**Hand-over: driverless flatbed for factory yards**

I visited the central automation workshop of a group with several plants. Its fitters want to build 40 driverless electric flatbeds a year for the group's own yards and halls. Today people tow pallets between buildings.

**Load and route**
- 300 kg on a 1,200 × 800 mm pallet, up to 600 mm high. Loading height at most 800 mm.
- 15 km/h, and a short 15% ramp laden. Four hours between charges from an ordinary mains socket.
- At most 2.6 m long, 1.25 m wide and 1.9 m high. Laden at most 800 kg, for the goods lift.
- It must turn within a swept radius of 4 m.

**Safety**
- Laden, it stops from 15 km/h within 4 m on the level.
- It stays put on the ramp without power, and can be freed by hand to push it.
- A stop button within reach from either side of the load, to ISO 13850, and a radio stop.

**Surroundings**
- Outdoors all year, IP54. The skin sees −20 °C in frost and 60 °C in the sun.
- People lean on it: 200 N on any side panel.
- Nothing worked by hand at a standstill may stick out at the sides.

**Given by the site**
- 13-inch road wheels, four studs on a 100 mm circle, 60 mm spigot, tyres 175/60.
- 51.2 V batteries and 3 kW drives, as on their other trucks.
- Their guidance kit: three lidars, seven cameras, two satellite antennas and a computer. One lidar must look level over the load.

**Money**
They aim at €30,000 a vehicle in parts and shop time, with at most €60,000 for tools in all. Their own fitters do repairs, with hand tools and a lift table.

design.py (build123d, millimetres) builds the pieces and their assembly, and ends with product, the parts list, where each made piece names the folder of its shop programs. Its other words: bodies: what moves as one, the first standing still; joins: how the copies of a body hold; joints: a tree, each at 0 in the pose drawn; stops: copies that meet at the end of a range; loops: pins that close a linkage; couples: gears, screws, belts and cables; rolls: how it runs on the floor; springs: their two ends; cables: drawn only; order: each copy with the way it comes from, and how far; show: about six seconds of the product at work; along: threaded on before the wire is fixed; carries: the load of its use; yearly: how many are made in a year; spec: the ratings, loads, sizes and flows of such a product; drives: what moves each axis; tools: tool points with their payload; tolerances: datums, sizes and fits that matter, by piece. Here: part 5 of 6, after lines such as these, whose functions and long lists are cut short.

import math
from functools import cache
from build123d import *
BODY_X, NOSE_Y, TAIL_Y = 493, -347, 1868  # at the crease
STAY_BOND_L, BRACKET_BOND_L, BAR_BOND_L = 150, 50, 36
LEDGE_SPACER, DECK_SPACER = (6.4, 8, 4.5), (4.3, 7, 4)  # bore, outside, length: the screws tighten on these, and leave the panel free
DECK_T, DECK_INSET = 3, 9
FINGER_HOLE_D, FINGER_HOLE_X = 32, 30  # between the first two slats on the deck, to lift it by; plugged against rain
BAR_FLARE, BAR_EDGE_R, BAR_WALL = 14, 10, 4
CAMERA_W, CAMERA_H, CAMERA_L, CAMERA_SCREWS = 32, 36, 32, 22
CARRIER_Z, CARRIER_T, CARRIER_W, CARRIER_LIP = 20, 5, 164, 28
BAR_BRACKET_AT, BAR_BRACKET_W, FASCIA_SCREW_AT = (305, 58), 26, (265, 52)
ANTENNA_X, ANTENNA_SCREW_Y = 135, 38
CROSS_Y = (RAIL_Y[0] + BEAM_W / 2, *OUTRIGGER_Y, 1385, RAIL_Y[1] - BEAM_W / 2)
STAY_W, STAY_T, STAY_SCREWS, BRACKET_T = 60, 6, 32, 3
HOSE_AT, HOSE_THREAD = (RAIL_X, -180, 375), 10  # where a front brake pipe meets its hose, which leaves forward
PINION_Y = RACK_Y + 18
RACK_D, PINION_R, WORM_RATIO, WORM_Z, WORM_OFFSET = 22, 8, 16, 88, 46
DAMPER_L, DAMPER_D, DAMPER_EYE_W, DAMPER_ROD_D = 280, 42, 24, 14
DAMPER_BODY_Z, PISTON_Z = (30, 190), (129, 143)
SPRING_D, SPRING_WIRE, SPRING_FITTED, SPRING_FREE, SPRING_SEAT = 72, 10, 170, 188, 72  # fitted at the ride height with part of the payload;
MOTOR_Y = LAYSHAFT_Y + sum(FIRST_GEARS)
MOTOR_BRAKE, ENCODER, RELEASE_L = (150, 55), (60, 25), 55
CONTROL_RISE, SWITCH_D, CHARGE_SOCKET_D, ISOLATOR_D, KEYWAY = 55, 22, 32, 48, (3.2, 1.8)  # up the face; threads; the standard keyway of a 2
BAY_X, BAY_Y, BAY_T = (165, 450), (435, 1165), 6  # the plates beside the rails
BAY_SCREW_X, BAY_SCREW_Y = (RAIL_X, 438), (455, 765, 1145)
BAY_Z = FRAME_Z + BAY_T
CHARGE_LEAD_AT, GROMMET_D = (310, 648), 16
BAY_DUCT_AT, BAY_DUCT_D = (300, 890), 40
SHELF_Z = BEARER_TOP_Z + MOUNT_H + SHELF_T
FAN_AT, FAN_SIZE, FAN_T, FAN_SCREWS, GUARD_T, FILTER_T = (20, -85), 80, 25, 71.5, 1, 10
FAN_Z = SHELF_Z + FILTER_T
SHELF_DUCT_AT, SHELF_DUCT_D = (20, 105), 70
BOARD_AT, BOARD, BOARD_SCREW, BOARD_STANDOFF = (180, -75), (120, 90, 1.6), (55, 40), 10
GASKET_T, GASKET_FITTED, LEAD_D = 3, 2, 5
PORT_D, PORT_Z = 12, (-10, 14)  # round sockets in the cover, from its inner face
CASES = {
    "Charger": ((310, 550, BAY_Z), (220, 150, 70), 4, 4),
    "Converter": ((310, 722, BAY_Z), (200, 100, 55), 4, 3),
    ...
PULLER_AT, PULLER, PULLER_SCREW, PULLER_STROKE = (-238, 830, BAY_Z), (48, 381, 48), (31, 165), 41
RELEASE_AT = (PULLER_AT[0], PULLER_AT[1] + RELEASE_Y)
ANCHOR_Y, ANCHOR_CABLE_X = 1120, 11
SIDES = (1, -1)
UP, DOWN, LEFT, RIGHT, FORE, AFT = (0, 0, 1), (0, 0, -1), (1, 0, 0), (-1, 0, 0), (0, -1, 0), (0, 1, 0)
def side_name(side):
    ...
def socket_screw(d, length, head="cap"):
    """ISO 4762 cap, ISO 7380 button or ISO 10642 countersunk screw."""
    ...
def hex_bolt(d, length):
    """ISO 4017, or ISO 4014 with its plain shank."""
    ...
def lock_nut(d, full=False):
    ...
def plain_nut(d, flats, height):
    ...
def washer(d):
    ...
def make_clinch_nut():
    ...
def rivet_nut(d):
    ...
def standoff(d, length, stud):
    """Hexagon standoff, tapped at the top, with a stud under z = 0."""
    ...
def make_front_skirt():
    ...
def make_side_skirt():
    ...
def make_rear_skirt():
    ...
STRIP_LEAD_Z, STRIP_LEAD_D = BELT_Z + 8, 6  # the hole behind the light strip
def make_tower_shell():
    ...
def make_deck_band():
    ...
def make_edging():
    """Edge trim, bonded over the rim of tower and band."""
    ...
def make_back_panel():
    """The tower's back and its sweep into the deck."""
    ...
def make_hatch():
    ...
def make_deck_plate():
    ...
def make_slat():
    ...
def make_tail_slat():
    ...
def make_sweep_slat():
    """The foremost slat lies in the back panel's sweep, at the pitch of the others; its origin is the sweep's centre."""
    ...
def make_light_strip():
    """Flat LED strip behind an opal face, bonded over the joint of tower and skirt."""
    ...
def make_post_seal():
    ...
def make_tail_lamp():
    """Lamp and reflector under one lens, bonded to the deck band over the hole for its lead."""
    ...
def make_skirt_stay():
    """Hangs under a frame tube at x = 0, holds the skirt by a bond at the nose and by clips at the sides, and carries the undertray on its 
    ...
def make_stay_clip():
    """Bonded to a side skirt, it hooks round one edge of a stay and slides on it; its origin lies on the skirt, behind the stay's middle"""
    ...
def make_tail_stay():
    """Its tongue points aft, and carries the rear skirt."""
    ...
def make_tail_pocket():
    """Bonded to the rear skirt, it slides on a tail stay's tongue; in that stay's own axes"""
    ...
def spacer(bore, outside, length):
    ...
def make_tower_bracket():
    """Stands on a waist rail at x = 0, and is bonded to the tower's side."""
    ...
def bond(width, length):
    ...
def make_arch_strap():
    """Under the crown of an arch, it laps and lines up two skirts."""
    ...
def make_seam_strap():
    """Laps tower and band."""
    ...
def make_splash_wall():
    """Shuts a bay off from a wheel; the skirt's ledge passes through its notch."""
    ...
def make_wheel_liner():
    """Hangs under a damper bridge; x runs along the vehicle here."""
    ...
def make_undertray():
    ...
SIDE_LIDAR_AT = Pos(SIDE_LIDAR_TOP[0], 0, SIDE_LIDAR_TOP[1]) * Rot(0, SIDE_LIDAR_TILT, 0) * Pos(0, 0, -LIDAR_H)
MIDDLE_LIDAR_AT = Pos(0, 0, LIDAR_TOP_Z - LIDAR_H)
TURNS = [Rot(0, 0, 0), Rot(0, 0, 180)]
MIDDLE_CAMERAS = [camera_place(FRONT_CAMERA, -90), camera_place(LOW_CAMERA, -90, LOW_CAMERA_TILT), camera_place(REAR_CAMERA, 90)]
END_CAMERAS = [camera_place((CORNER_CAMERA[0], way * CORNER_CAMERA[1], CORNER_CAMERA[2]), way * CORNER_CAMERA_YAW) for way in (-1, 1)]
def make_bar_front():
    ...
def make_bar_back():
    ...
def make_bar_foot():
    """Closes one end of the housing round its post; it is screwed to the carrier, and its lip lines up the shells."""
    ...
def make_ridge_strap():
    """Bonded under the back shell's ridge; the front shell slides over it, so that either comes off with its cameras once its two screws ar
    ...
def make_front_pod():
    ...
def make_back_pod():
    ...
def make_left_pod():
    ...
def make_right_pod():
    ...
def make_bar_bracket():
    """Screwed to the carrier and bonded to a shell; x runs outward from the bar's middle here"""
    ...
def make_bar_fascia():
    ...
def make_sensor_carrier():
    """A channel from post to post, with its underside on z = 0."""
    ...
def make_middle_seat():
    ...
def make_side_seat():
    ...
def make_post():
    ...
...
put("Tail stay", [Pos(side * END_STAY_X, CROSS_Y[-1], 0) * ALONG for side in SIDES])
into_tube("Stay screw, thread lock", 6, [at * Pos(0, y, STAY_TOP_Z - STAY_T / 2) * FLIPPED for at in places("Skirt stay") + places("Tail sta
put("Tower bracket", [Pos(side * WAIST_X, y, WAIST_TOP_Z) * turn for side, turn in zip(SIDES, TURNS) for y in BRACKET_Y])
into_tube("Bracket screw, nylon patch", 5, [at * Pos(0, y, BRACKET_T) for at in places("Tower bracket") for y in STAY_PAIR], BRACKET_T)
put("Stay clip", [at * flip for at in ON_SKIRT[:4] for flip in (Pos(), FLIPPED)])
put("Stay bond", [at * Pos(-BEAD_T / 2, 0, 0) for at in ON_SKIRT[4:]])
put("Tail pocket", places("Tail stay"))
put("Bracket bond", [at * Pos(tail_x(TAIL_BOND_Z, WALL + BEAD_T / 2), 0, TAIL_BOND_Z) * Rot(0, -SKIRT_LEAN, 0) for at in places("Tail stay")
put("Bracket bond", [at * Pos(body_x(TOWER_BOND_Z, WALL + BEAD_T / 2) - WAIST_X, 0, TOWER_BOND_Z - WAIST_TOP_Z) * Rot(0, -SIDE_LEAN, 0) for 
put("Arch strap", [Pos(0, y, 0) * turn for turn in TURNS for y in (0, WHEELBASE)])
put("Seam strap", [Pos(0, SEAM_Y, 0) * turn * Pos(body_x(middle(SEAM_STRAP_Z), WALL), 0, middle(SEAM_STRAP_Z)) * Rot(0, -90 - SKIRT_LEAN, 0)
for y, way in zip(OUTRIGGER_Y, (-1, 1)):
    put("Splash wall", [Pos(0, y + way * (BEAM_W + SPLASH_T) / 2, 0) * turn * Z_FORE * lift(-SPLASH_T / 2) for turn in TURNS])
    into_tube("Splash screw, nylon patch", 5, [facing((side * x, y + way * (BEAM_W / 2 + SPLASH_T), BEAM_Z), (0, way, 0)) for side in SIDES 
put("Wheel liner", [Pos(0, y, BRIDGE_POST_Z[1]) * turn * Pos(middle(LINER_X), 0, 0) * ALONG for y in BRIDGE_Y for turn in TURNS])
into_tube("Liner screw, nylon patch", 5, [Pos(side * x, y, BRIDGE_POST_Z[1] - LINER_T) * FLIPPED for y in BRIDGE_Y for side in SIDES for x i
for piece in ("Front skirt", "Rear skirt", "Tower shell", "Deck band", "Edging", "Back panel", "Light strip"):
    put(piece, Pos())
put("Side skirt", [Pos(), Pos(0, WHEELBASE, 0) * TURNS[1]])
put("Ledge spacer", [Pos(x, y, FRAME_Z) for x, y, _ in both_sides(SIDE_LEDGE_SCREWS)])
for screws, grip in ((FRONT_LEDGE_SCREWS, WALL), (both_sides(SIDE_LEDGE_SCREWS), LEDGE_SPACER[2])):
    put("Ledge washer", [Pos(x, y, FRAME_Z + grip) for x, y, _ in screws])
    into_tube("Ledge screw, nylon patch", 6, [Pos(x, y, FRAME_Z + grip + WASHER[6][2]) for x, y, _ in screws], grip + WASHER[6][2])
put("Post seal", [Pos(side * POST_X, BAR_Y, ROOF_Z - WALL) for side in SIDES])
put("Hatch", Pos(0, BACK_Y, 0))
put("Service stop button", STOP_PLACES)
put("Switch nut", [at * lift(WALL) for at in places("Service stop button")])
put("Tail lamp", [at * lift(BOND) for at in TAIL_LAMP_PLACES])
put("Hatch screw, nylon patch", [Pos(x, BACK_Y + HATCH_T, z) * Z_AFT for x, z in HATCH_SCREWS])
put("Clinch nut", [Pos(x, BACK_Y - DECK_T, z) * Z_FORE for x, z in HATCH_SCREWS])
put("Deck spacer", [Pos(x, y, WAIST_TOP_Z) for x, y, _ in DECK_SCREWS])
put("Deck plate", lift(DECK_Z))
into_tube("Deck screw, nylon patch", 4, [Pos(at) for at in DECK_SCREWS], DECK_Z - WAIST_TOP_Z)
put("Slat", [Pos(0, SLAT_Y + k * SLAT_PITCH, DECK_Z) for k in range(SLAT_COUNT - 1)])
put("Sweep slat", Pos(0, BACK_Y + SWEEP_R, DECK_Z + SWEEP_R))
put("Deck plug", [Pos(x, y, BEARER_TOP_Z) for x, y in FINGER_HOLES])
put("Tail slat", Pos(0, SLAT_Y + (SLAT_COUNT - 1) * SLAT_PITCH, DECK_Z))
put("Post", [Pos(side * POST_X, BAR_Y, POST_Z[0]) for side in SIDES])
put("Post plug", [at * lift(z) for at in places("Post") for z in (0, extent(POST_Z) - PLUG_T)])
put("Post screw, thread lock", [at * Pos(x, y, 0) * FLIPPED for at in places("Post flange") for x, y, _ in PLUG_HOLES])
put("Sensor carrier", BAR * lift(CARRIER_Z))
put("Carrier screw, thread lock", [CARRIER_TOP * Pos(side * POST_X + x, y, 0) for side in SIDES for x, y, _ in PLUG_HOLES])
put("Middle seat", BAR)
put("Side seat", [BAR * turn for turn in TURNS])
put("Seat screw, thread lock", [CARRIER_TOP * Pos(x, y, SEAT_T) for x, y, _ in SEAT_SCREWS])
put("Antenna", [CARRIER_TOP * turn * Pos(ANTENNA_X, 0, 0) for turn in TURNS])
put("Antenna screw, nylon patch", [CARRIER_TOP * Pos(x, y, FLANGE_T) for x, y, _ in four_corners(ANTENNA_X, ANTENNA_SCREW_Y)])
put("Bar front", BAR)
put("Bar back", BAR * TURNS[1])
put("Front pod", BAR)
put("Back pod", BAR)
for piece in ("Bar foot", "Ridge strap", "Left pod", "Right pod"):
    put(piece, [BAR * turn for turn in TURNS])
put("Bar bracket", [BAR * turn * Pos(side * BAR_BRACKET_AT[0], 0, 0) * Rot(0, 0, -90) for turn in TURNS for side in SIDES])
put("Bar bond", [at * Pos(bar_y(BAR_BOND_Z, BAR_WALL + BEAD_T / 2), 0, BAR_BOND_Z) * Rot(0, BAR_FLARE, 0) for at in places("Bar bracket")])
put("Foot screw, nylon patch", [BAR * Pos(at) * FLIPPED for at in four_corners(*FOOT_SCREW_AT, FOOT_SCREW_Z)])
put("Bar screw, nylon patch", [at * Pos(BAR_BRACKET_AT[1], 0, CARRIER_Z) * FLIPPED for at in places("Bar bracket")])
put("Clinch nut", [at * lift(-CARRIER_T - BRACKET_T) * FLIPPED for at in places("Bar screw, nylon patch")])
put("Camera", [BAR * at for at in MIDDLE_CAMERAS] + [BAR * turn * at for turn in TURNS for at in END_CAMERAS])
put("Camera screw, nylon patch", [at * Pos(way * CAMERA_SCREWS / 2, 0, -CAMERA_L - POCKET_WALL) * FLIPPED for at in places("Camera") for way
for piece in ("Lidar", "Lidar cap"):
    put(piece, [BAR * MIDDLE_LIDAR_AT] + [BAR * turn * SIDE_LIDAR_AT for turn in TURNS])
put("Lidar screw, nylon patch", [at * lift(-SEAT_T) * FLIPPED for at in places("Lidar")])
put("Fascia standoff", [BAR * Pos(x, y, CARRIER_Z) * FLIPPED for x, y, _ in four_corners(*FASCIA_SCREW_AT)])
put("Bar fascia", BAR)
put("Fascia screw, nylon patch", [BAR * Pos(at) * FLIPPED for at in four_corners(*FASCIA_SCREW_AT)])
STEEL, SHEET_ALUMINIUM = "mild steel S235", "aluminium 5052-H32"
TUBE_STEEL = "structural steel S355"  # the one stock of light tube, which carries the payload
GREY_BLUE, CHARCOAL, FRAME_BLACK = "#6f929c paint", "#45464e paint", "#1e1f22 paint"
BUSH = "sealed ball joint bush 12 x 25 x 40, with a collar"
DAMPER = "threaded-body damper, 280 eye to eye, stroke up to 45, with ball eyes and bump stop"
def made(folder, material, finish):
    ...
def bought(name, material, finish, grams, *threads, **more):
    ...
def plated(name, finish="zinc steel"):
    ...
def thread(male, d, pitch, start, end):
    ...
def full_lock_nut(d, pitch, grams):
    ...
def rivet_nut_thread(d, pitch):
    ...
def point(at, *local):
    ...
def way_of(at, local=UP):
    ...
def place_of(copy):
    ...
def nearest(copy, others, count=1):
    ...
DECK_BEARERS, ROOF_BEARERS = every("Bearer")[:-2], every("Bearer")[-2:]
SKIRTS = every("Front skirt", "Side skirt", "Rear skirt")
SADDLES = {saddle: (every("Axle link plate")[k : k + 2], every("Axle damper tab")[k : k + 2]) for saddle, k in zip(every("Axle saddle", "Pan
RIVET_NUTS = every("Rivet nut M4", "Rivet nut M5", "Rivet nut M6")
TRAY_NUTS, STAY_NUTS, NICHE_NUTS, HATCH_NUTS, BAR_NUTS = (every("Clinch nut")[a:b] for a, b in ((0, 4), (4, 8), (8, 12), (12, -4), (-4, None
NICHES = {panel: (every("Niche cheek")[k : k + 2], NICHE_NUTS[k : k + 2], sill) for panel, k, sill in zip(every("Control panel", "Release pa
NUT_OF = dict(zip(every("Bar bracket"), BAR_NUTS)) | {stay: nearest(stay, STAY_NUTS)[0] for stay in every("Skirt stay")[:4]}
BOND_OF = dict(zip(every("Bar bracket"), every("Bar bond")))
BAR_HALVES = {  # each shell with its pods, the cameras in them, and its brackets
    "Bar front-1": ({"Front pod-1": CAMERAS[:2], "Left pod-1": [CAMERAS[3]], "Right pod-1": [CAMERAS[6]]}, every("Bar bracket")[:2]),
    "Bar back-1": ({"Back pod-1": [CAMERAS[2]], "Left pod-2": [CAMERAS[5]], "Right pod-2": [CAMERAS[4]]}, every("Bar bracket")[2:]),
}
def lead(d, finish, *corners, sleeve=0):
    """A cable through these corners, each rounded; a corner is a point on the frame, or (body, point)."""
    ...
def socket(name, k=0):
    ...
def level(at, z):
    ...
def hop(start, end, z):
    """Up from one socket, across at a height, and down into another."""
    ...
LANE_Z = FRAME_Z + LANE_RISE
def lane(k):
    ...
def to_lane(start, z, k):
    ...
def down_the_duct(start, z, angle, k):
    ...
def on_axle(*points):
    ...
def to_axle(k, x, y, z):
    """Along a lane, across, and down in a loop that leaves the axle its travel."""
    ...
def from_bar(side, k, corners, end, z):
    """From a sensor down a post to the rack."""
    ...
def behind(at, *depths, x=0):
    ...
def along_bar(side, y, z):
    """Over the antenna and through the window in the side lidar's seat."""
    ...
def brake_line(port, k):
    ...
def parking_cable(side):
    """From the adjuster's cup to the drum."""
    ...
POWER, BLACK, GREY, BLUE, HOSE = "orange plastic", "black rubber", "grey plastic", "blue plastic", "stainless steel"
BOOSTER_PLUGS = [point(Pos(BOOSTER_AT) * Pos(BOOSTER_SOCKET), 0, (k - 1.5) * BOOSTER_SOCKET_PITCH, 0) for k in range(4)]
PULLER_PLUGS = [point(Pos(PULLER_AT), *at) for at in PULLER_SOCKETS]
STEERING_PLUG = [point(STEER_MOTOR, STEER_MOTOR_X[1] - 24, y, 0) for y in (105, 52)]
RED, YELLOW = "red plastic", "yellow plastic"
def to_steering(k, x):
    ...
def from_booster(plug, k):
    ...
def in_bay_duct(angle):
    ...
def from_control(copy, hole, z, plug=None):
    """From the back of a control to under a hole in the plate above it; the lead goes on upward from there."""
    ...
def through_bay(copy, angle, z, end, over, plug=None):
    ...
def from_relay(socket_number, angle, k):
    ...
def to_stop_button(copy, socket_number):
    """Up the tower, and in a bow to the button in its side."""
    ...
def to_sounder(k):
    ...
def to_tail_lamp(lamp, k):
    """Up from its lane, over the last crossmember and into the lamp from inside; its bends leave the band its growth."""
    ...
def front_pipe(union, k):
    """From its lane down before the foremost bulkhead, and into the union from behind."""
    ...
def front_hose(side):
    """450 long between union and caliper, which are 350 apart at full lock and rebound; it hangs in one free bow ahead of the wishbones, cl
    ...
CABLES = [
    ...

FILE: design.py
    lead(7, RED, *hop(socket("Buffer battery", 1), socket("Battery guard", 0), 660)),
    lead(7, BLACK, *hop(socket("Buffer battery", 2), socket("Fuse box", 2), 648)),
    lead(10, BLACK, *hop(socket("Buffer battery", 0), socket("Brake fuse box", 0), 630)),
    lead(9, BLACK, *hop(socket("Brake fuse box", 1), (-215, CASES["Brake fuse box"][0][1]), BOOSTER_PLUGS[3][2])[:3], (-215, *BOOSTER_PLUGS[3][1:]), BOOSTER_PLUGS[3]),
    lead(6, BLACK, *hop(socket("Brake fuse box", 2), (PULLER_AT[0], CASES["Brake fuse box"][0][1]), 580)[:3], level(PULLER_PLUGS[0], 580), PULLER_PLUGS[0]),
    lead(7, RED, *hop(socket("Battery guard", 1), socket("Fuse box", 0), 552)),
    lead(4, BLACK, *hop(socket("Battery guard", 2), socket("Fuse box", 1), 540)),
    lead(5, GREY, *through_bay("Key switch-1", 150, 375, socket("Battery guard", 4), 648)),
    lead(5, GREY, *through_bay("Isolator-1", 330, 345, socket("Battery guard", 3), 658, plug=2)),
    lead(9, BLACK, *hop(socket("Fuse box", 6), socket("Steering relay", 2), 552)),
    lead(9, BLACK, *to_lane(socket("Steering relay", 1), 566, -1), *to_steering(-1, STEERING_PLUG[0][0] - 8)),
    lead(5, BLACK, *to_lane(socket("Fuse box", 4), 584, -9), *to_lane(socket("Inertial unit", 0), 520, -9)[::-1]),
    lead(8, BLACK, *down_the_duct(socket("Rack fuse block", 0), 815, 300, -2), *to_lane(socket("Fuse box", 5), 572, -2)[::-1]),
    *[lead(5, BLACK, *hop(socket("Rack fuse block", k + 1), end, z)) for k, (end, z) in enumerate(
        [(socket("Computer", 10), 850), (socket("Ethernet switch", 5), 800), (socket("Router", 1), 808), (socket("Satellite receiver", 3), 832), (socket("supply"), 824),
         (socket("Safety relay", 9), 846), (socket("Radio stop receiver", 1), 796)])],
    # The tails inside the board's cover, drawn without their slack
    *[lead(LEAD_D, GREY, point(at, 0, 0, PORT_Z[0]), level(point(at), SHELF_Z + BOARD_STANDOFF + BOARD[2] + 7)) for at in BOARD_SOCKETS.values()],
    # Outputs and the stop circuit
    lead(LEAD_D, GREY, *down_the_duct(socket("contactor"), 832, 330, 4), *to_lane(socket("Contactor", 1), 614, 4)[::-1]),
    lead(LEAD_D, GREY, *down_the_duct(socket("brake"), 838, 0, 5), *to_axle(5, MOTOR_X[1] + MOTOR_BRAKE[1] / 2, 54, 0), *on_axle((MOTOR_X[1] + MOTOR_BRAKE[1] / 2, MOTOR_Y - MOTOR_BRAKE[0] / 2 - 10, 0))),
    lead(LEAD_D, GREY, *hop(socket("light"), (SHELF_DUCT_AT[0], SHELF_DUCT_AT[1] - 24, STRIP_LEAD_Z), 844), (0, CROSS_Y[0] + 60, STRIP_LEAD_Z), (0, NOSE_Y - 4.5, STRIP_LEAD_Z)),
    lead(LEAD_D, GREY, *hop(socket("fan"), (FAN_AT[0] + FAN_SIZE / 2 + 30, FAN_AT[1], FAN_Z + 12), 856), (FAN_AT[0] + FAN_SIZE / 2, FAN_AT[1], FAN_Z + 12)),
    lead(LEAD_D, GREY, *down_the_duct(socket("sounder"), 876, 60, 8), *to_sounder(8)),
    *[lead(LEAD_D, GREY, *down_the_duct(socket("light"), 844, 270, 9), *to_tail_lamp(lamp, 9)) for lamp in every("Tail lamp")],  # they share the light strip's plug; the branch is left off
    lead(5, YELLOW, *hop(socket("stop"), socket("Safety relay", 7), 864)),
    lead(5, YELLOW, *hop(socket("Radio stop receiver"), socket("Safety relay", 8), 854)),
    lead(5, YELLOW, *from_relay(0, 30, 6), *to_lane(socket("Inverter", 4), 624, 6)[::-1]),
    *[lead(5, YELLOW, *to_stop_button(copy, k)) for copy, k in zip(every("Service stop button"), (10, 1))],
    lead(5, YELLOW, *from_relay(2, 90, 2), *through_bay("Reset button-1", 30, 355, (lane(2), in_bay_duct(30)[1], LANE_Z), 542)[::-1]),
    lead(5, YELLOW, *from_relay(3, 120, -6), *hop(socket("Battery guard", 6), (lane(-6), BAY_SCREW_Y[0], LANE_Z), 600)[::-1]),
    lead(5, YELLOW, *from_relay(4, 150, -7), *to_lane(PULLER_PLUGS[3], 548, -7)[::-1]),
    lead(5, YELLOW, *from_relay(5, 180, -8), *from_booster(0, -8)[::-1]),
    lead(5, YELLOW, *from_relay(6, 210, -9), *to_lane(socket("Steering relay", 0), 580, -9)[::-1]),
    # CAN and sensors on the chassis
    lead(5, BLUE, *hop(socket("can"), socket("Computer", 9), 864)),
    lead(5, BLUE, *down_the_duct(socket("Computer", 11), 842, 240, -3), *to_steering(-3, STEERING_PLUG[0][0] + 4)),
    lead(5, BLUE, *from_booster(1, -4), *to_steering(-4, STEERING_PLUG[0][0] + 12)),
    lead(5, BLUE, *from_booster(2, -2), *to_lane(PULLER_PLUGS[1], 552, -2)[::-1]),
    lead(5, BLUE, *to_lane(PULLER_PLUGS[2], 560, -3), *to_lane(socket("Inertial unit", 1), 532, -3)[::-1]),
    lead(5, BLUE, *to_lane(socket("Inertial unit", 2), 524, 7), *to_lane(socket("Inverter", 5), 632, 7)[::-1]),
    lead(5, BLUE, *hop(socket("Inverter", 6), BATTERY_SOCKETS[2], 641)),
    lead(5, BLUE, *hop(BATTERY_SOCKETS[3], socket("Charger", 0), 606)),
    lead(5, GREY, *to_lane(socket("Inverter", 3), 616, 4), *to_axle(4, MOTOR_END_X - ENCODER[1] / 2, 84, 0), *on_axle((MOTOR_END_X - ENCODER[1] / 2, MOTOR_Y - ENCODER[0] / 2 - 10, 0))),
    lead(4, GREY, *[point(FRONT, *at) for at in ((-32, PINION_Y, WORM_Z + 23), (-60, PINION_Y, WORM_Z + 23), (-60, WORM_Y + 75, WORM_Z), (STEER_MOTOR_X[1] - 40, WORM_Y + 75, WORM_Z), (STEER_MOTOR_X[1] - 40, WORM_Y + 52, WORM_Z))]),
    # Rack and sensor bar
    *[lead(5, BLUE, *hop(socket(*start), socket(*end), z)) for start, end, z in (
        (("Ethernet switch", 3), ("Computer", 7), 870), (("Router", 0), ("Ethernet switch", 4), 792), (("Satellite receiver", 2), ("Computer", 8), 878))],
    lead(6, GREY, *from_bar(1, 3, [*behind(MIDDLE_LIDAR_AT, 8, 80, x=22), (22, 62, 96), (130, 62, 96), *along_bar(1, 6, 62)], socket("Ethernet switch", 2), 1000)),
    *[lead(6, GREY, *from_bar(side, 0, behind(turn * SIDE_LIDAR_AT, 8, 28, x=22), socket("Ethernet switch", k), 1010 + 10 * k)) for k, (side, turn) in enumerate(zip(SIDES, TURNS))],
    *[lead(3, BLACK, *from_bar(side, k, [*behind(at, CAMERA_L + 10, CAMERA_L + 45), (side * 110, (at * lift(-CAMERA_L - 45)).position.Y, z + 8), *along_bar(side, y, z)], socket("Computer", n), 930 + 7 * n))
      for n, (at, side, k, y, z) in enumerate(zip(MIDDLE_CAMERAS, (1, -1, -1), (4, 4, 3), (-6, -6, 6), (62, 62, 62)))],
    *[lead(3, BLACK, *from_bar(side, 2 - 3 * (at.position.Y < 0) if side > 0 else 2 - 3 * (at.position.Y > 0), behind(turn * at, CAMERA_L + 10, CAMERA_L + 28), socket("Computer", 3 + 2 * j + k), 955 + 14 * j + 7 * k))
      for j, (side, turn) in enumerate(zip(SIDES, TURNS)) for k, at in enumerate(END_CAMERAS)],
    *[lead(3, BLACK, *from_bar(side, 1, [(side * (ANTENNA_X + 38), 0, 33), (side * 230, 0, 33), (side * 270, 0, 52), (side * 325, 0, 52)], socket("Satellite receiver", k), 900 + 8 * k)) for k, side in enumerate(SIDES)],
    # Brake pipes, and steel-braided hoses that flex with steering and springs; the tee of each circuit is left off
    *[lead(5, HOSE, *brake_line(0, -5), *front_pipe(at, -5)) for at in places("Hose union")],
    *[lead(5, HOSE, *front_hose(side)) for side in SIDES],
    *[lead(5, HOSE, *brake_line(1, -1), *to_axle(-1, side * lane(1), 45, DRUM_PORTS[0][2]), *on_axle((side * 365, 45, DRUM_PORTS[0][2]), (side * 380, *DRUM_PORTS[0][1:]), (side * DRUM_PORTS[0][0], *DRUM_PORTS[0][1:]))) for side in SIDES],
    # Parking cables: each wire from the yoke, and its sleeve from the adjuster
    *[lead(3, "steel", ("puller rod", (PULLER_AT[0] + side * ANCHOR_CABLE_X, PULLER_AT[1] + EQUALISER_Y + 14, BAY_Z + PULLER_AXIS_Z)), *parking_cable(side)[1:], sleeve=7) for side in SIDES],
    *[lead(7, BLACK, *parking_cable(side)) for side in SIDES],
    # The puller's release cable, from the handle in the right niche
    lead(6, BLACK, *from_control("Brake release-1", RELEASE_AT, 350), level(RELEASE_AT, BAY_Z + RELEASE_CUP_Z), sleeve=9),
]


def fit(copies, way, travel):
    return {"put": copies, "from": list(way), "travel": travel}


def fit_each(copies, travel, local=UP):
    """Each copy comes in along an axis of its own; those that share the way go in one step."""
    ways = {}
    for copy in copies:
        ways.setdefault(tuple(way_of(place_of(copy), local)), []).append(copy)
    return [fit(group, way, travel) for way, group in ways.items()]


def singly(copies, travel, local=UP):
    return [step for copy in copies for step in fit_each([copy], travel, local)]


def built_aside(name, first, steps, *path):
    """The path leads from the group's place outward."""
    return [{"group": name, "steps": [{"put": first}, *steps]}, {"put": [f"@{name}"], "path": [list(move) for move in path]}]


def going(way, travel):
    return [v * travel for v in way]


def led_in(copy, travel, *onward):
    """It leaves its place along its own axis, and then by these moves."""
    return {"put": [copy], "path": [going(way_of(place_of(copy)), travel), *map(list, onward)]}

def nut_of(bolt):
    """The nut that was placed with it."""
    order = list(COPIES)
    return order[order.index(bolt) + 1]


def with_nuts(bolts, travel, from_the_middle=False):
    nuts = [nut_of(bolt) for bolt in bolts]
    if from_the_middle:
        return singly(bolts, travel) + [led_in(nut, 22, going(RIGHT, point(place_of(nut))[0]), going(DOWN, 250)) for nut in nuts]
    return singly(bolts, travel) + singly(nuts, 22)


def with_screws(*names):
    """Bought cases on their plate."""
    order = list(COPIES)
    screws = [copy for name in names for copy in order[order.index(f"{name}-1") + 1 :][: CASES[name][2]]]
    return [fit(every(*names), UP, 30), *(fit_each if len(names) > 1 else singly)(screws, 15)]


def clinched(sheet, *path):
    """A small sheet piece gets its clinch nut under the press first."""
    return built_aside(sheet.lower(), [sheet], fit_each([NUT_OF[sheet]], 10), *path)


def bushed_link(body, way, travel, *onward):
    tubes = every("Wishbone leg", "Link tube", on=body)
    eyes, root = every("Link eye", on=body), place_of((every("Wishbone gusset", on=body) or tubes)[0])
    steps = [fit([gusset], way_of(root), 30) for gusset in every("Wishbone gusset", on=body)]
    steps += [fit(eyes[k::2], way_of(root, end), 40) for k, end in enumerate((RIGHT, LEFT))]
    steps += [fit([eye.replace("Link eye", part) for part in ("Bush shell", "Bush sleeve")], way_of(place_of(eye)), 42) for eye in eyes]
    return built_aside(body, tubes, steps, going(way, travel), *onward)


def sprung_damper(name, *path):
    body = every("Damper body", on=name)
    unit = body + every("Damper rod", "Bump stop", "Rear bump stop", on=name) + nearest(body[0], every("Damper ball"), 2)
    steps = fit_each(every("Coil spring", "Rear spring", on=name), 270, DOWN) + singly(every("Spring nut", "Spring lock ring", on=name), 100, DOWN)
    return built_aside(name, unit, steps, *path)


def front_corner(side):
    name, out = side_name(side), (side, 0, 0)

    def own(*pieces):
        return every(*pieces, on=name)

    hub = [*fit_each(own("Wheel stud"), 55, DOWN), fit(own("Hub bearing outer ring", "Hub bearing inner ring"), (-side, 0, 0), 50), *fit_each(own("Hub circlip"), 15, DOWN)]
    knuckle = [*fit_each(own("Kingpin bush"), 25), *fit_each(own("Kingpin seal"), 10), fit(own("Spindle"), out, 20), fit(own("Caliper bracket"), out, 100),
               fit(own("Caliper dowel"), out, 20), fit(own("Spindle screw, thread lock"), out, 35)]
    upright = [*fit_each(own("Pivot insert"), 18), *built_aside(f"{name} knuckle", own("Knuckle"), knuckle, going(out, 60)), *fit_each(own("Kingpin"), 155), *fit_each(own("Kingpin washer"), 30), *fit_each(own("Kingpin nut"), 25),
               *built_aside(f"{name} hub", own("Hub"), hub, going(out, 80)), fit(own("Spindle washer"), out, 35), fit(own("Spindle nut"), out, 35), fit(own("Brake disc"), out, 80),
               fit(own("Caliper"), way_of(FRONT, FORE), 80), *fit_each(own("Caliper screw, thread lock"), 22)]
    pivots = [bolt for bolt in every("Wishbone bolt") if place_of(bolt).position.X * side > 0]
    arms = [step for level, bolts in (("lower", pivots[:2]), ("upper", pivots[2:])) for step in bushed_link(f"{name} {level} wishbone", out, 300) + with_nuts(bolts, 75, from_the_middle=True)]
    return [*arms, *sprung_damper(f"{name} front damper", going(out, 300)), *with_nuts([every("Damper bolt")[side < 0]], 60),
            *built_aside(f"{name} upright", own("Upright"), upright, going(out, 200)), *with_nuts(own("Upright bolt"), 165)]


def rear_axle():
    """Each link is bolted to the frame first; the transaxle comes up on a lift table and rests there until its bolts are in."""
    bolts, brackets = every("Link bolt"), []
    unit = every("Axle housing", "Axle bearing", "Half shaft", "Brake drum", "Differential", "Layshaft", "Traction stator", "Traction rotor", "Motor brake", "Motor encoder")
    for (saddle, (plates, tabs)), fork in zip(SADDLES.items(), ([], singly(every("Panhard cheek"), 60, FORE) + [fit(every("Panhard gusset"), DOWN, 30)])):
        welded = [fit([copy], UP, 30) for copy in tabs] + [fit([copy], FORE, 100) for copy in plates] + fork
        brackets += built_aside(f"{saddle.lower()}, welded and coated", [saddle], welded, going(FORE, 110))
    brackets.append(fit(every("Saddle screw, thread lock"), UP, 25))
    links = [step for link, bolt in zip(list(LINKS)[:4], bolts[::2]) for step in bushed_link(link, AFT, 100) + with_nuts([bolt], 72)]
    panhard = [*bushed_link("panhard rod", LEFT, 22, going(DOWN, 150)), *with_nuts(bolts[8:9], 72), *singly(bolts[9:], 72), led_in(nut_of(bolts[9]), 22, going(LEFT, 60), going(DOWN, 200))]
    dampers = []
    for side, top, foot in zip(SIDES, every("Damper bolt")[2::2], every("Damper bolt")[3::2]):
        dampers += [*sprung_damper(f"{side_name(side)} rear damper", (side * 50, 0, 0), going(AFT, 400)), *with_nuts([top], 60),
                    led_in(foot, 70, (side * 50, 0, 0), going(DOWN, 250)), *singly([nut_of(foot)], 22)]
    uppers = [*singly(bolts[3:8:4], 72), *[led_in(nut_of(bolt), 22, going(AFT, 115), going(DOWN, 250)) for bolt in bolts[3:8:4]]]
    return [*links, *built_aside("rear axle", unit, brackets, going(AFT, 50), going(DOWN, 300)), *with_nuts(bolts[1:8:4], 72), *uppers, *panhard, *dampers]


def bar_half(shell):
    (pods, brackets), inward = BAR_HALVES[shell], way_of(place_of(shell), AFT)
    cameras = [camera for own in pods.values() for camera in own]
    screws = [screw for camera in cameras for screw in nearest(camera, every("Camera screw, nylon patch"), 2)]
    beads = [BOND_OF[bracket] for bracket in brackets] + every("Ridge strap") * (shell == "Bar back-1")
    steps = [fit(list(pods) + beads, inward, 180), *[step for bracket in brackets for step in clinched(bracket, going(inward, 180))], *fit_each(cameras, 50), *singly(screws, 10)]
    return built_aside(shell.lower(), [shell], steps, going(inward, -200))


POWER_CASES, BRAKE_CASES, SHELF_CASES = ([name for name, (at, *_) in CASES.items() if at[2] == z and at[0] * side >= 0] for z, side in ((BAY_Z, 1), (BAY_Z, -1), (SHELF_Z, 0)))
ORDER = [
    # The frame, in its jig
    {"put": ["Rail-1"]}, fit(every("Crossmember", "End crossmember"), RIGHT, 50), fit(["Rail-2"], RIGHT, 50), *fit_each(every("Crush sleeve"), 50),
    fit(every("Rack bulkhead"), DOWN, 100), *[fit([copy], DOWN, 100) for copy in every("Bulkhead")],
    fit(every("Outrigger"), UP, 60), fit(every("Left sill", "Right sill"), UP, 60), *[fit([copy], DOWN, 60) for copy in every("Link hanger", "Panhard hanger", "Hose tab")],
    fit(every("Deck post", "Bridge post"), UP, 50), fit([DECK_BEARERS[k] for k in (0, 3, 5)] + every("Damper bridge"), UP, 50), *[fit([copy], DOWN, 30) for copy in every("Damper tab")],
    fit(every("Waist rail"), UP, 60), fit([DECK_BEARERS[k] for k in (1, 2, 4)] + every("Rack bearer"), UP, 50),
    fit(every("Tower post"), UP, 50), fit(every("Tower brace"), LEFT, 50), fit(ROOF_BEARERS, UP, 50), fit(every("Roof rail"), UP, 50), fit(every("Post flange"), UP, 30),
    fit(every("Earth stud"), UP, 10),
    *[step for panel, (cheeks, nuts, _) in NICHES.items() for step in built_aside(panel.lower(), [panel], [fit(nuts, UP, 10), fit(cheeks, DOWN, 220)], going(DOWN, 40))],
    # After its coat
    *singly(RIVET_NUTS, 18), *singly(every("Harness comb"), 10), fit(every("Earth lug"), UP, 15), fit(every("Earth nut"), UP, 15),
    # Front axle and steering
    *front_corner(1), *front_corner(-1), *fit_each(every("Hose union"), 25), *fit_each(every("Union nut"), 20),
    fit(every("Rack housing", "Rack bar", "Rack boot", "Steering pinion", "Steering angle sensor", "Steering stator", "Steering rotor"), way_of(FRONT, AFT), 80), *fit_each(every("Rack screw"), 35),
    *[led_in(nut, 15, going(way_of(FRONT, DOWN), 200)) for nut in sorted(every("Rack nut"), key=lambda nut: -place_of(nut).position.Z)],
    *[fit([f"Tie rod-{k}", f"Ball stud-{2 * k - 1}", f"Ball stud-{2 * k}"], way_of(FRONT), 34) for k in (1, 2)], *fit_each(every("Ball stud nut"), 20),
    # Rear axle
    *singly(every("Tail stay"), 20, DOWN), *singly(every("Stay screw, thread lock")[-4:], 22), fit(every("Sounder"), DOWN, 20), *singly(every("Sounder screw, thread lock"), 15),
    *rear_axle(),
    # Battery, electrics and brake actuators
    *singly(every("Charge socket", "Isolator", "Key switch", "Reset button", "Brake release"), 60, DOWN), *singly(every("Socket nut", "Isolator nut") + every("Switch nut")[:-2], 60),
    *built_aside("battery", every("Battery tray"), [fit(TRAY_NUTS, UP, 10), fit(every("Battery"), UP, 260), *fit_each(every("Battery screw, thread lock"), 20)], going(DOWN, 280)), *fit_each(every("Tray bolt"), 65), *fit_each(every("Tray nut"), 20),
    *built_aside("power bay", every("Power plate"), [fit(["Grommet-1", "Duct grommet-1"], UP, 10), *with_screws(*POWER_CASES)], going(UP, 8), going(LEFT, 340)),
    *built_aside("brake bay", every("Brake plate"), [fit(["Grommet-2"], UP, 10), *with_screws(*BRAKE_CASES), fit(every("Booster housing", "Master cylinder", "Push rod"), UP, 30), fit(every("Pressure valve"), LEFT, 12),
                                                      fit(every("Puller housing", "Puller rod"), UP, 30), fit(every("Cable anchor"), UP, 30), fit(every("Booster screw, thread lock", "Puller screw, thread lock"), UP, 15),
                                                      *[step for k, adjuster in enumerate(every("Cable adjuster")) for step in built_aside(f"adjuster {k + 1}", [adjuster], fit_each([every("Adjuster nut")[k]], 25, DOWN), going(AFT, 30))],
                                                      fit(every("Adjuster nut")[2:], FORE, 14)], going(UP, 8), going(RIGHT, 340)),
    *singly(every("Plate screw, thread lock"), 24), fit(every("Inertial unit"), UP, 30), *singly(every("Inertial screw, thread lock"), 15), fit(every("Rubber mount"), UP, 20),
    *built_aside("electronics rack", every("Shelf"), [*with_screws(*SHELF_CASES), fit(every("Fan filter"), UP, 15), fit(every("Fan frame", "Fan rotor"), UP, 30), fit(every("Fan guard"), UP, 10), fit(every("Fan screw, nylon patch", "Board standoff"), UP, 45),
                                                       fit(every("Controller board"), UP, 20), fit(every("Board screw, nylon patch"), UP, 10), fit(every("Cover gasket"), UP, 30),
                                                       *built_aside("cover", every("Board cover"), [fit(every(*BOARD_SOCKETS), DOWN, 20), fit(every("Board socket nut"), UP, 15)], going(UP, 40)), fit(every("Cover screw, nylon patch"), UP, 15)],
                 going(UP, 100), going(AFT, 450)),
    *singly(every("Shelf nut"), 15),
    # Body; the chassis' cables and hoses are laid before it, which these steps leave out
    *[step for stay in every("Skirt stay")[:4] for step in clinched(stay, going(DOWN, 20))], *singly(every("Skirt stay")[4:], 20, DOWN),
    *singly(every("Stay screw, thread lock")[:-4], 22), fit(every("Tower bracket"), UP, 30), *fit_each(every("Bracket screw, nylon patch"), 20),
    *[fit([wall], FORE if k < 2 else AFT, 12) for k, wall in enumerate(every("Splash wall"))], *singly(every("Splash screw, nylon patch"), 18),
    *singly(every("Stay clip"), 20, AFT), *singly(every("Tail pocket"), 20, LEFT), *singly(every("Stay bond", "Bracket bond"), 10, LEFT),
    *[step for k, side in enumerate(SIDES) for step in built_aside(f"{side_name(side)} skirt", [SKIRTS[k + 1]], [fit(every("Arch strap")[2 * k : 2 * k + 2], DOWN, 20)], (side * 120, 0, 0))],
    fit(every("Front skirt"), FORE, 400), fit(every("Rear skirt"), AFT, 400), fit(every("Ledge spacer"), UP, 15), *fit_each(every("Ledge washer"), 15), *fit_each(every("Ledge screw, nylon patch"), 24),
    *fit_each(every("Wheel liner"), 200, FORE), *singly(every("Liner screw, nylon patch"), 18),
    *built_aside("band", every("Deck band"), [*fit_each(every("Seam strap"), 10), *fit_each(every("Tail lamp"), 30)], going(UP, 270)),
    *built_aside("tower", every("Tower shell"), [fit(every("Post seal"), DOWN, 20)], going(UP, 860)), fit(every("Light strip"), FORE, 70),
    *fit_each(every("Service stop button"), 60, DOWN), *[led_in(nut, 80, going(AFT, 400)) for nut in every("Switch nut")[-2:]],  # through the tower's open back
    # Mast and sensor bar; its leads are laid in the open mast and plugged in before the shells close, and their tails go down into the tower
    *built_aside("mast", every("Sensor carrier"), [
        *[step for k in (1, 2) for step in built_aside(f"post {k}", [f"Post-{k}"], [fit([f"Post plug-{2 * k - 1}"], DOWN, 15), fit([f"Post plug-{2 * k}"], UP, 15)], going(DOWN, 30))],
        *fit_each(every("Carrier screw, thread lock"), 20), fit(every("Middle seat", "Side seat", "Antenna"), UP, 30), *singly(every("Seat screw, thread lock", "Antenna screw, nylon patch"), 12),
        *[fit([lidar, lidar.replace("Lidar", "Lidar cap")], way_of(place_of(lidar)), 90) for lidar in every("Lidar")], *fit_each(every("Lidar screw, nylon patch"), 15),
        *fit_each(every("Bar foot"), 70, LEFT), *fit_each(every("Foot screw, nylon patch"), 25),
        *bar_half("Bar back-1"), *bar_half("Bar front-1"), *fit_each(every("Bar screw, nylon patch"), 15),
        *fit_each(every("Fascia standoff"), 12), fit(every("Bar fascia"), DOWN, 280), *fit_each(every("Fascia screw, nylon patch"), 15)], going(UP, 60)),
    *[led_in(screw, 70, going(AFT, 400)) for screw in every("Post screw, thread lock")],
    # Deck, undertray and wheels
    *built_aside("back panel", every("Back panel"), fit_each(HATCH_NUTS, 10), going(AFT, 200)),
    fit(every("Hatch"), AFT, 60), *fit_each(every("Hatch screw, nylon patch"), 14),
    fit(every("Deck spacer"), UP, 15), fit(every("Deck plate"), UP, 30), *fit_each(every("Deck screw, nylon patch"), 20), fit(every("Sweep slat", "Slat", "Tail slat", "Deck plug"), UP, 20), fit(every("Edging"), UP, 700),
    fit(every("Undertray"), DOWN, 80), *fit_each(every("Undertray screw, nylon patch"), 14),
    *[fit([wheel, wheel.replace("Wheel", "Tyre")], way_of(place_of(wheel)), 220) for wheel in every("Wheel")], *fit_each(every("Wheel nut"), 35),
]
CASTER_JACK = 6

if __name__ == "__main__":
    assembly = Compound(children=[
        *[at * make_rail() for at in places("Rail")],  # Rail
        *[at * make_crossmember() for at in places("Crossmember")],  # Crossmember
        *[at * make_end_crossmember() for at in places("End crossmember")],  # End crossmember
        *[at * make_outrigger() for at in places("Outrigger")],  # Outrigger
        *[at * make_left_sill() for at in places("Left sill")],  # Left sill
        *[at * make_right_sill() for at in places("Right sill")],  # Right sill
        *[at * make_deck_post() for at in places("Deck post")],  # Deck post
        *[at * make_bridge_post() for at in places("Bridge post")],  # Bridge post
        *[at * make_bearer() for at in places("Bearer")],  # Bearer
        *[at * make_rack_bearer() for at in places("Rack bearer")],  # Rack bearer
        *[at * make_damper_bridge() for at in places("Damper bridge")],  # Damper bridge
        *[at * make_waist_rail() for at in places("Waist rail")],  # Waist rail
        *[at * make_tower_post() for at in places("Tower post")],  # Tower post
        *[at * make_tower_brace() for at in places("Tower brace")],  # Tower brace
        *[at * make_roof_rail() for at in places("Roof rail")],  # Roof rail
        *[at * make_post_flange() for at in places("Post flange")],  # Post flange
        *[at * make_crush_sleeve() for at in places("Crush sleeve")],  # Crush sleeve
        *[at * make_bulkhead() for at in places("Bulkhead")],  # Bulkhead
        *[at * make_rack_bulkhead() for at in places("Rack bulkhead")],  # Rack bulkhead
        *[at * make_damper_tab() for at in places("Damper tab")],  # Damper tab
        *[at * make_link_hanger() for at in places("Link hanger")],  # Link hanger
        *[at * make_panhard_hanger() for at in places("Panhard hanger")],  # Panhard hanger
        *[at * rivet_nut(4) for at in places("Rivet nut M4")],  # Rivet nut M4
        *[at * rivet_nut(5) for at in places("Rivet nut M5")],  # Rivet nut M5
        *[at * rivet_nut(6) for at in places("Rivet nut M6")],  # Rivet nut M6
        *[at * make_wishbone_leg() for at in places("Wishbone leg")],  # Wishbone leg
        *[at * make_wishbone_gusset() for at in places("Wishbone gusset")],  # Wishbone gusset
        *[at * make_link_tube() for at in places("Link tube")],  # Link tube
        *[at * make_link_eye() for at in places("Link eye")],  # Link eye
        *[at * make_bush_shell() for at in places("Bush shell")],  # Bush shell
        *[at * make_bush_sleeve() for at in places("Bush sleeve")],  # Bush sleeve
        *[at * hex_bolt(12, 70) for at in places("Wishbone bolt")],  # Wishbone bolt
        *[at * hex_bolt(12, 160) for at in places("Upright bolt")],  # Upright bolt
        *[at * hex_bolt(12, 70) for at in places("Link bolt")],  # Link bolt
        *[at * hex_bolt(12, 55) for at in places("Damper bolt")],  # Damper bolt
        *[at * lock_nut(12, full=True) for at in places("Pivot nut")],  # Pivot nut
        *[at * make_damper_body() for at in places("Damper body")],  # Damper body
        *[at * make_damper_rod() for at in places("Damper rod")],  # Damper rod
        *[at * make_damper_ball() for at in places("Damper ball")],  # Damper ball
        *[at * make_bump_stop() for at in places("Bump stop")],  # Bump stop
        *[at * make_rear_bump_stop() for at in places("Rear bump stop")],  # Rear bump stop

        *[at * make_spring_nut() for at in places("Spring nut")],  # Spring nut
        *[at * make_lock_ring() for at in places("Spring lock ring")],  # Spring lock ring
        *[at * make_coil_spring() for at in places("Coil spring")],  # Coil spring
        *[at * make_rear_spring() for at in places("Rear spring")],  # Rear spring
        *[at * make_upright() for at in places("Upright")],  # Upright
        *[at * make_pivot_insert() for at in places("Pivot insert")],  # Pivot insert
        *[at * make_knuckle() for at in places("Knuckle")],  # Knuckle
        *[at * make_kingpin() for at in places("Kingpin")],  # Kingpin
        *[at * washer(12) for at in places("Kingpin washer")],  # Kingpin washer
        *[at * lock_nut(12) for at in places("Kingpin nut")],  # Kingpin nut
        *[at * make_kingpin_bush() for at in places("Kingpin bush")],  # Kingpin bush
        *[at * make_kingpin_seal() for at in places("Kingpin seal")],  # Kingpin seal
        *[at * make_spindle() for at in places("Spindle")],  # Spindle
        *[at * socket_screw(8, 30) for at in places("Spindle screw, thread lock")],  # Spindle screw, thread lock
        *[at * washer(16) for at in places("Spindle washer")],  # Spindle washer
        *[at * lock_nut(16, full=True) for at in places("Spindle nut")],  # Spindle nut
        *[at * make_caliper_bracket() for at in places("Caliper bracket")],  # Caliper bracket
        *[at * make_dowel() for at in places("Caliper dowel")],  # Caliper dowel
        *[at * make_caliper() for at in places("Caliper")],  # Caliper
        *[at * socket_screw(10, 20) for at in places("Caliper screw, thread lock")],  # Caliper screw, thread lock
        *[at * make_hose_tab() for at in places("Hose tab")],  # Hose tab
        *[at * make_hose_union() for at in places("Hose union")],  # Hose union
        *[at * plain_nut(HOSE_THREAD, 14, 4) for at in places("Union nut")],  # Union nut
        *[at * make_hub() for at in places("Hub")],  # Hub
        *[at * make_bearing_inner_ring() for at in places("Hub bearing inner ring")],  # Hub bearing inner ring
        *[at * make_bearing_outer_ring() for at in places("Hub bearing outer ring")],  # Hub bearing outer ring
        *[at * make_circlip() for at in places("Hub circlip")],  # Hub circlip
        *[at * make_wheel_stud() for at in places("Wheel stud")],  # Wheel stud
        *[at * make_brake_disc() for at in places("Brake disc")],  # Brake disc
        *[at * make_rack_housing() for at in places("Rack housing")],  # Rack housing
        *[at * make_rack_bar() for at in places("Rack bar")],  # Rack bar
        *[at * make_rack_boot() for at in places("Rack boot")],  # Rack boot
        *[at * make_steering_pinion() for at in places("Steering pinion")],  # Steering pinion
        *[at * make_steering_stator() for at in places("Steering stator")],  # Steering stator
        *[at * make_steering_rotor() for at in places("Steering rotor")],  # Steering rotor
        *[at * make_steering_sensor() for at in places("Steering angle sensor")],  # Steering angle sensor
        *[at * socket_screw(8, 30) for at in places("Rack screw")],  # Rack screw
        *[at * lock_nut(8) for at in places("Rack nut")],  # Rack nut
        *[at * make_tie_rod() for at in places("Tie rod")],  # Tie rod
        *[at * make_ball_stud() for at in places("Ball stud")],  # Ball stud
        *[at * lock_nut(10) for at in places("Ball stud nut")],  # Ball stud nut
        *[at * make_axle_housing() for at in places("Axle housing")],  # Axle housing
        *[at * make_axle_saddle() for at in places("Axle saddle")],  # Axle saddle
        *[at * make_panhard_saddle() for at in places("Panhard saddle")],  # Panhard saddle
        *[at * hex_bolt(10, 20) for at in places("Saddle screw, thread lock")],  # Saddle screw, thread lock
        *[at * make_axle_link_plate() for at in places("Axle link plate")],  # Axle link plate
        *[at * make_axle_damper_tab() for at in places("Axle damper tab")],  # Axle damper tab
        *[at * make_panhard_gusset() for at in places("Panhard gusset")],  # Panhard gusset
        *[at * make_panhard_cheek() for at in places("Panhard cheek")],  # Panhard cheek
        *[at * make_axle_bearing() for at in places("Axle bearing")],  # Axle bearing
        *[at * make_half_shaft() for at in places("Half shaft")],  # Half shaft
        *[at * make_brake_drum() for at in places("Brake drum")],  # Brake drum
        *[at * make_differential() for at in places("Differential")],  # Differential
        *[at * make_layshaft() for at in places("Layshaft")],  # Layshaft
        *[at * make_traction_stator() for at in places("Traction stator")],  # Traction stator
        *[at * make_traction_rotor() for at in places("Traction rotor")],  # Traction rotor
        *[at * make_motor_brake() for at in places("Motor brake")],  # Motor brake
        *[at * make_motor_encoder() for at in places("Motor encoder")],  # Motor encoder
        *[at * make_wheel() for at in places("Wheel")],  # Wheel
        *[at * make_tyre() for at in places("Tyre")],  # Tyre
        *[at * make_wheel_nut() for at in places("Wheel nut")],  # Wheel nut
        *[at * make_battery_tray() for at in places("Battery tray")],  # Battery tray
        *[at * make_battery() for at in places("Battery")],  # Battery
        *[at * socket_screw(8, 16) for at in places("Battery screw, thread lock")],  # Battery screw, thread lock
        *[at * hex_bolt(10, 60) for at in places("Tray bolt")],  # Tray bolt
        *[at * lock_nut(10) for at in places("Tray nut")],  # Tray nut
        *[at * make_power_plate() for at in places("Power plate")],  # Power plate
        *[at * grommet(GROMMET_D, 10, BAY_T) for at in places("Grommet")],  # Grommet
        *[at * grommet(BAY_DUCT_D, BAY_DUCT_D - 8, BAY_T) for at in places("Duct grommet")],  # Duct grommet
        *[at * make_brake_plate() for at in places("Brake plate")],  # Brake plate
        *[at * socket_screw(5, 20) for at in places("Plate screw, thread lock")],  # Plate screw, thread lock
        *[at * make_earth_stud() for at in places("Earth stud")],  # Earth stud
        *[at * make_earth_lug() for at in places("Earth lug")],  # Earth lug
        *[at * lock_nut(6) for at in places("Earth nut")],  # Earth nut
        *[at * make_harness_comb() for at in places("Harness comb")],  # Harness comb
        *[at * case("Charger") for at in places("Charger")],  # Charger
        *[at * case("Converter") for at in places("Converter")],  # Converter
        *[at * case("Main fuse") for at in places("Main fuse")],  # Main fuse
        *[at * case("Contactor") for at in places("Contactor")],  # Contactor
        *[at * case("Inverter") for at in places("Inverter")],  # Inverter
        *[at * case("Buffer battery") for at in places("Buffer battery")],  # Buffer battery
        *[at * case("Brake fuse box") for at in places("Brake fuse box")],  # Brake fuse box
        *[at * case("Battery guard") for at in places("Battery guard")],  # Battery guard
        *[at * case("Steering relay") for at in places("Steering relay")],  # Steering relay
        *[at * case("Fuse box") for at in places("Fuse box")],  # Fuse box
        *[at * case("Inertial unit") for at in places("Inertial unit")],  # Inertial unit
        *[at * case("Computer") for at in places("Computer")],  # Computer
        *[at * case("Rack fuse block") for at in places("Rack fuse block")],  # Rack fuse block
        *[at * case("Ethernet switch") for at in places("Ethernet switch")],  # Ethernet switch
        *[at * case("Router") for at in places("Router")],  # Router
        *[at * case("Satellite receiver") for at in places("Satellite receiver")],  # Satellite receiver
        *[at * case("Safety relay") for at in places("Safety relay")],  # Safety relay
        *[at * case("Radio stop receiver") for at in places("Radio stop receiver")],  # Radio stop receiver
        *[at * socket_screw(4, 8) for at in places("Case screw, nylon patch")],  # Case screw, nylon patch
        *[at * socket_screw(4, 12) for at in places("Inertial screw, thread lock")],  # Inertial screw, thread lock
        *[at * make_booster_housing() for at in places("Booster housing")],  # Booster housing
        *[at * make_master_cylinder() for at in places("Master cylinder")],  # Master cylinder
        *[at * make_pressure_valve() for at in places("Pressure valve")],  # Pressure valve
        *[at * make_push_rod() for at in places("Push rod")],  # Push rod
        *[at * socket_screw(6, 12) for at in places("Booster screw, thread lock")],  # Booster screw, thread lock
        *[at * make_puller_housing() for at in places("Puller housing")],  # Puller housing
        *[at * make_puller_rod() for at in places("Puller rod")],  # Puller rod
        *[at * make_cable_anchor() for at in places("Cable anchor")],  # Cable anchor
        *[at * socket_screw(5, 8) for at in places("Puller screw, thread lock")],  # Puller screw, thread lock
        *[at * make_cable_adjuster() for at in places("Cable adjuster")],  # Cable adjuster
        *[at * plain_nut(8, 13, 4) for at in places("Adjuster nut")],  # Adjuster nut
        *[at * make_sounder() for at in places("Sounder")],  # Sounder
        *[at * socket_screw(4, 12) for at in places("Sounder screw, thread lock")],  # Sounder screw, thread lock
        *[at * make_shelf() for at in places("Shelf")],  # Shelf
        *[at * make_rubber_mount() for at in places("Rubber mount")],  # Rubber mount
        *[at * lock_nut(6) for at in places("Shelf nut")],  # Shelf nut
        *[at * make_fan_frame() for at in places("Fan frame")],  # Fan frame
        *[at * make_fan_rotor() for at in places("Fan rotor")],  # Fan rotor
        *[at * make_fan_guard() for at in places("Fan guard")],  # Fan guard
        *[at * make_fan_filter() for at in places("Fan filter")],  # Fan filter
        *[at * socket_screw(4, 40) for at in places("Fan screw, nylon patch")],  # Fan screw, nylon patch
        *[at * make_controller_board() for at in places("Controller board")],  # Controller board
        *[at * standoff(3, BOARD_STANDOFF, 6) for at in places("Board standoff")],  # Board standoff
        *[at * socket_screw(3, 6) for at in places("Board screw, nylon patch")],  # Board screw, nylon patch
        *[at * make_cover_gasket() for at in places("Cover gasket")],  # Cover gasket
        *[at * make_board_cover() for at in places("Board cover")],  # Board cover
        *[at * socket_screw(4, 10) for at in places("Cover screw, nylon patch")],  # Cover screw, nylon patch
        *[at * make_board_socket() for at in places("Board socket, supply")],  # Board socket, supply
        *[at * make_board_socket() for at in places("Board socket, contactor")],  # Board socket, contactor
        *[at * make_board_socket() for at in places("Board socket, brake")],  # Board socket, brake
        *[at * make_board_socket() for at in places("Board socket, light")],  # Board socket, light
        *[at * make_board_socket() for at in places("Board socket, can")],  # Board socket, can
        *[at * make_board_socket() for at in places("Board socket, stop")],  # Board socket, stop
        *[at * make_board_socket() for at in places("Board socket, fan")],  # Board socket, fan
        *[at * make_board_socket() for at in places("Board socket, sounder")],  # Board socket, sounder
        *[at * plain_nut(PORT_D, 15, 3) for at in places("Board socket nut")],  # Board socket nut
        *[at * make_undertray() for at in places("Undertray")],  # Undertray
        *[at * socket_screw(5, 12, "button") for at in places("Undertray screw, nylon patch")],  # Undertray screw, nylon patch
        *[at * make_charge_socket() for at in places("Charge socket")],  # Charge socket
        *[at * control_nut(CHARGE_SOCKET_D) for at in places("Socket nut")],  # Socket nut
        *[at * make_isolator() for at in places("Isolator")],  # Isolator
        *[at * control_nut(ISOLATOR_D) for at in places("Isolator nut")],  # Isolator nut
        *[at * make_key_switch() for at in places("Key switch")],  # Key switch
        *[at * make_reset_button() for at in places("Reset button")],  # Reset button
        *[at * make_stop_button() for at in places("Service stop button")],  # Service stop button
        *[at * make_brake_release() for at in places("Brake release")],  # Brake release
        *[at * control_nut(SWITCH_D) for at in places("Switch nut")],  # Switch nut
        *[at * make_control_panel() for at in places("Control panel")],  # Control panel
        *[at * make_release_panel() for at in places("Release panel")],  # Release panel
        *[at * make_niche_cheek() for at in places("Niche cheek")],  # Niche cheek
        *[at * make_skirt_stay() for at in places("Skirt stay")],  # Skirt stay
        *[at * make_tail_stay() for at in places("Tail stay")],  # Tail stay
        *[at * make_stay_clip() for at in places("Stay clip")],  # Stay clip
        *[at * make_tail_pocket() for at in places("Tail pocket")],  # Tail pocket
        *[at * socket_screw(6, 20) for at in places("Stay screw, thread lock")],  # Stay screw, thread lock
        *[at * make_tower_bracket() for at in places("Tower bracket")],  # Tower bracket
        *[at * socket_screw(5, 16) for at in places("Bracket screw, nylon patch")],  # Bracket screw, nylon patch
        *[at * bond(STAY_W, STAY_BOND_L) for at in places("Stay bond")],  # Stay bond
        *[at * bond(STAY_W, BRACKET_BOND_L) for at in places("Bracket bond")],  # Bracket bond
        *[at * make_arch_strap() for at in places("Arch strap")],  # Arch strap
        *[at * make_seam_strap() for at in places("Seam strap")],  # Seam strap
        *[at * make_splash_wall() for at in places("Splash wall")],  # Splash wall
        *[at * socket_screw(5, 16, "button") for at in places("Splash screw, nylon patch")],  # Splash screw, nylon patch
        *[at * make_wheel_liner() for at in places("Wheel liner")],  # Wheel liner
        *[at * socket_screw(5, 16, "button") for at in places("Liner screw, nylon patch")],  # Liner screw, nylon patch
        *[at * make_front_skirt() for at in places("Front skirt")],  # Front skirt
        *[at * make_side_skirt() for at in places("Side skirt")],  # Side skirt
        *[at * make_rear_skirt() for at in places("Rear skirt")],  # Rear skirt
        *[at * socket_screw(6, 20, "button") for at in places("Ledge screw, nylon patch")],  # Ledge screw, nylon patch
        *[at * washer(6) for at in places("Ledge washer")],  # Ledge washer
        *[at * spacer(*LEDGE_SPACER) for at in places("Ledge spacer")],  # Ledge spacer
        *[at * make_tower_shell() for at in places("Tower shell")],  # Tower shell
        *[at * make_deck_band() for at in places("Deck band")],  # Deck band
        *[at * make_edging() for at in places("Edging")],  # Edging
        *[at * make_light_strip() for at in places("Light strip")],  # Light strip
        *[at * make_tail_lamp() for at in places("Tail lamp")],  # Tail lamp
        *[at * make_post_seal() for at in places("Post seal")],  # Post seal
        *[at * make_back_panel() for at in places("Back panel")],  # Back panel
        *[at * make_hatch() for at in places("Hatch")],  # Hatch
        *[at * socket_screw(5, 10, "button") for at in places("Hatch screw, nylon patch")],  # Hatch screw, nylon patch
        *[at * make_clinch_nut() for at in places("Clinch nut")],  # Clinch nut
        *[at * spacer(*DECK_SPACER) for at in places("Deck spacer")],  # Deck spacer
        *[at * make_deck_plate() for at in places("Deck plate")],  # Deck plate
        *[at * socket_screw(4, 16, "countersunk") for at in places("Deck screw, nylon patch")],  # Deck screw, nylon patch
        *[at * make_slat() for at in places("Slat")],  # Slat
        *[at * make_sweep_slat() for at in places("Sweep slat")],  # Sweep slat
        *[at * grommet(FINGER_HOLE_D, 0, DECK_T) for at in places("Deck plug")],  # Deck plug
        *[at * make_tail_slat() for at in places("Tail slat")],  # Tail slat
        *[at * make_post() for at in places("Post")],  # Post
        *[at * make_post_plug() for at in places("Post plug")],  # Post plug
        *[at * socket_screw(6, 20) for at in places("Post screw, thread lock")],  # Post screw, thread lock
        *[at * make_sensor_carrier() for at in places("Sensor carrier")],  # Sensor carrier
        *[at * socket_screw(6, 16) for at in places("Carrier screw, thread lock")],  # Carrier screw, thread lock
        *[at * make_middle_seat() for at in places("Middle seat")],  # Middle seat
        *[at * make_side_seat() for at in places("Side seat")],  # Side seat
        *[at * socket_screw(5, 10) for at in places("Seat screw, thread lock")],  # Seat screw, thread lock
        *[at * make_antenna() for at in places("Antenna")],  # Antenna
        *[at * socket_screw(4, 8) for at in places("Antenna screw, nylon patch")],  # Antenna screw, nylon patch
        *[at * make_bar_front() for at in places("Bar front")],  # Bar front
        *[at * make_bar_back() for at in places("Bar back")],  # Bar back
        *[at * make_bar_foot() for at in places("Bar foot")],  # Bar foot
        *[at * socket_screw(4, 20) for at in places("Foot screw, nylon patch")],  # Foot screw, nylon patch
        *[at * make_ridge_strap() for at in places("Ridge strap")],  # Ridge strap
        *[at * bond(BAR_BRACKET_W, BAR_BOND_L) for at in places("Bar bond")],  # Bar bond
        *[at * make_front_pod() for at in places("Front pod")],  # Front pod
        *[at * make_back_pod() for at in places("Back pod")],  # Back pod
        *[at * make_left_pod() for at in places("Left pod")],  # Left pod
        *[at * make_right_pod() for at in places("Right pod")],  # Right pod
        *[at * make_bar_bracket() for at in places("Bar bracket")],  # Bar bracket
        *[at * socket_screw(5, 10) for at in places("Bar screw, nylon patch")],  # Bar screw, nylon patch
        *[at * make_camera() for at in places("Camera")],  # Camera
        *[at * socket_screw(3, 8) for at in places("Camera screw, nylon patch")],  # Camera screw, nylon patch
        *[at * make_lidar() for at in places("Lidar")],  # Lidar
        *[at * make_lidar_cap() for at in places("Lidar cap")],  # Lidar cap
        *[at * socket_screw(6, 12) for at in places("Lidar screw, nylon patch")],  # Lidar screw, nylon patch
        *[at * standoff(5, CARRIER_Z - BAR_WALL, 6) for at in places("Fascia standoff")],  # Fascia standoff
        *[at * make_bar_fascia() for at in places("Bar fascia")],  # Bar fascia
        *[at * socket_screw(5, 12, "button") for at in places("Fascia screw, nylon patch")],  # Fascia screw, nylon patch
    ])

product = {
    "name": "Autonomous electric cargo vehicle",
    "yearly": 40,
    "pieces": {
        # Welded frame
        "Rail": made("rail", STEEL, FRAME_BLACK),
        "Crossmember": made("crossmember", STEEL, FRAME_BLACK),
        "End crossmember": made("end_crossmember", STEEL, FRAME_BLACK),
        "Outrigger": made("outrigger", STEEL, FRAME_BLACK),
        "Left sill": made("left_sill", STEEL, FRAME_BLACK),
        "Right sill": made("right_sill", STEEL, FRAME_BLACK),
        "Deck post": made("deck_post", TUBE_STEEL, FRAME_BLACK),
        "Bridge post": made("bridge_post", TUBE_STEEL, FRAME_BLACK),
        "Bearer": made("bearer", TUBE_STEEL, FRAME_BLACK),
        "Rack bearer": made("rack_bearer", TUBE_STEEL, FRAME_BLACK),
        "Damper bridge": made("damper_bridge", STEEL, FRAME_BLACK),
        "Waist rail": made("waist_rail", TUBE_STEEL, FRAME_BLACK),
        "Tower post": made("tower_post", TUBE_STEEL, FRAME_BLACK),
        "Tower brace": made("tower_brace", TUBE_STEEL, FRAME_BLACK),
        "Roof rail": made("roof_rail", TUBE_STEEL, FRAME_BLACK),
        "Post flange": made("post_flange", STEEL, FRAME_BLACK),
        "Crush sleeve": made("crush_sleeve", STEEL, FRAME_BLACK),
        "Bulkhead": made("bulkhead", STEEL, FRAME_BLACK),
        "Rack bulkhead": made("rack_bulkhead", STEEL, FRAME_BLACK),
        "Damper tab": made("damper_tab", STEEL, FRAME_BLACK),
        "Link hanger": made("link_hanger", STEEL, FRAME_BLACK),
        "Panhard hanger": made("panhard_hanger", STEEL, FRAME_BLACK),
        "Rivet nut M4": bought("blind rivet nut M4, countersunk head, sheet 1.5-3.5, knurled steel", "steel", "zinc steel", 1.2, rivet_nut_thread(4, 0.7)),
        "Rivet nut M5": bought("blind rivet nut M5, countersunk head, sheet 1.5-3.5, knurled steel", "steel", "zinc steel", 1.8, rivet_nut_thread(5, 0.8)),
        "Rivet nut M6": bought("blind rivet nut M6, countersunk head, sheet 1.5-3.5, knurled steel", "steel", "zinc steel", 3.6, rivet_nut_thread(6, 1)),
        # Wishbones, links and dampers
        "Wishbone leg": made("wishbone_leg", STEEL, FRAME_BLACK),
        "Wishbone gusset": made("wishbone_gusset", STEEL, FRAME_BLACK),
        "Link tube": made("link_tube", STEEL, FRAME_BLACK),
        "Link eye": made("link_eye", STEEL, FRAME_BLACK),
        "Bush shell": bought(BUSH, "steel", "zinc steel", 50),
        "Bush sleeve": bought(BUSH, "steel", "zinc steel", 45),
        "Wishbone bolt": plated("ISO4017 M12x70"),
        "Upright bolt": bought("hexagon bolt with plain shank, DIN 931, 12 x 160, class 10.9", "steel", "zinc steel", 154, thread(True, 12, 1.75, (0, 0, -124), (0, 0, -160))),
        "Link bolt": plated("ISO4017 M12x70"),
        "Damper bolt": plated("ISO4017 M12x55"),
        "Pivot nut": full_lock_nut(12, 1.75, 17),
        "Damper body": bought(DAMPER, "steel", "black paint", 750, thread(True, DAMPER_D, 1.5, (0, 0, DAMPER_BODY_Z[0] + 4), (0, 0, SPRING_SEAT + 30))),
        "Damper rod": bought(DAMPER, "steel", "chrome", 450),
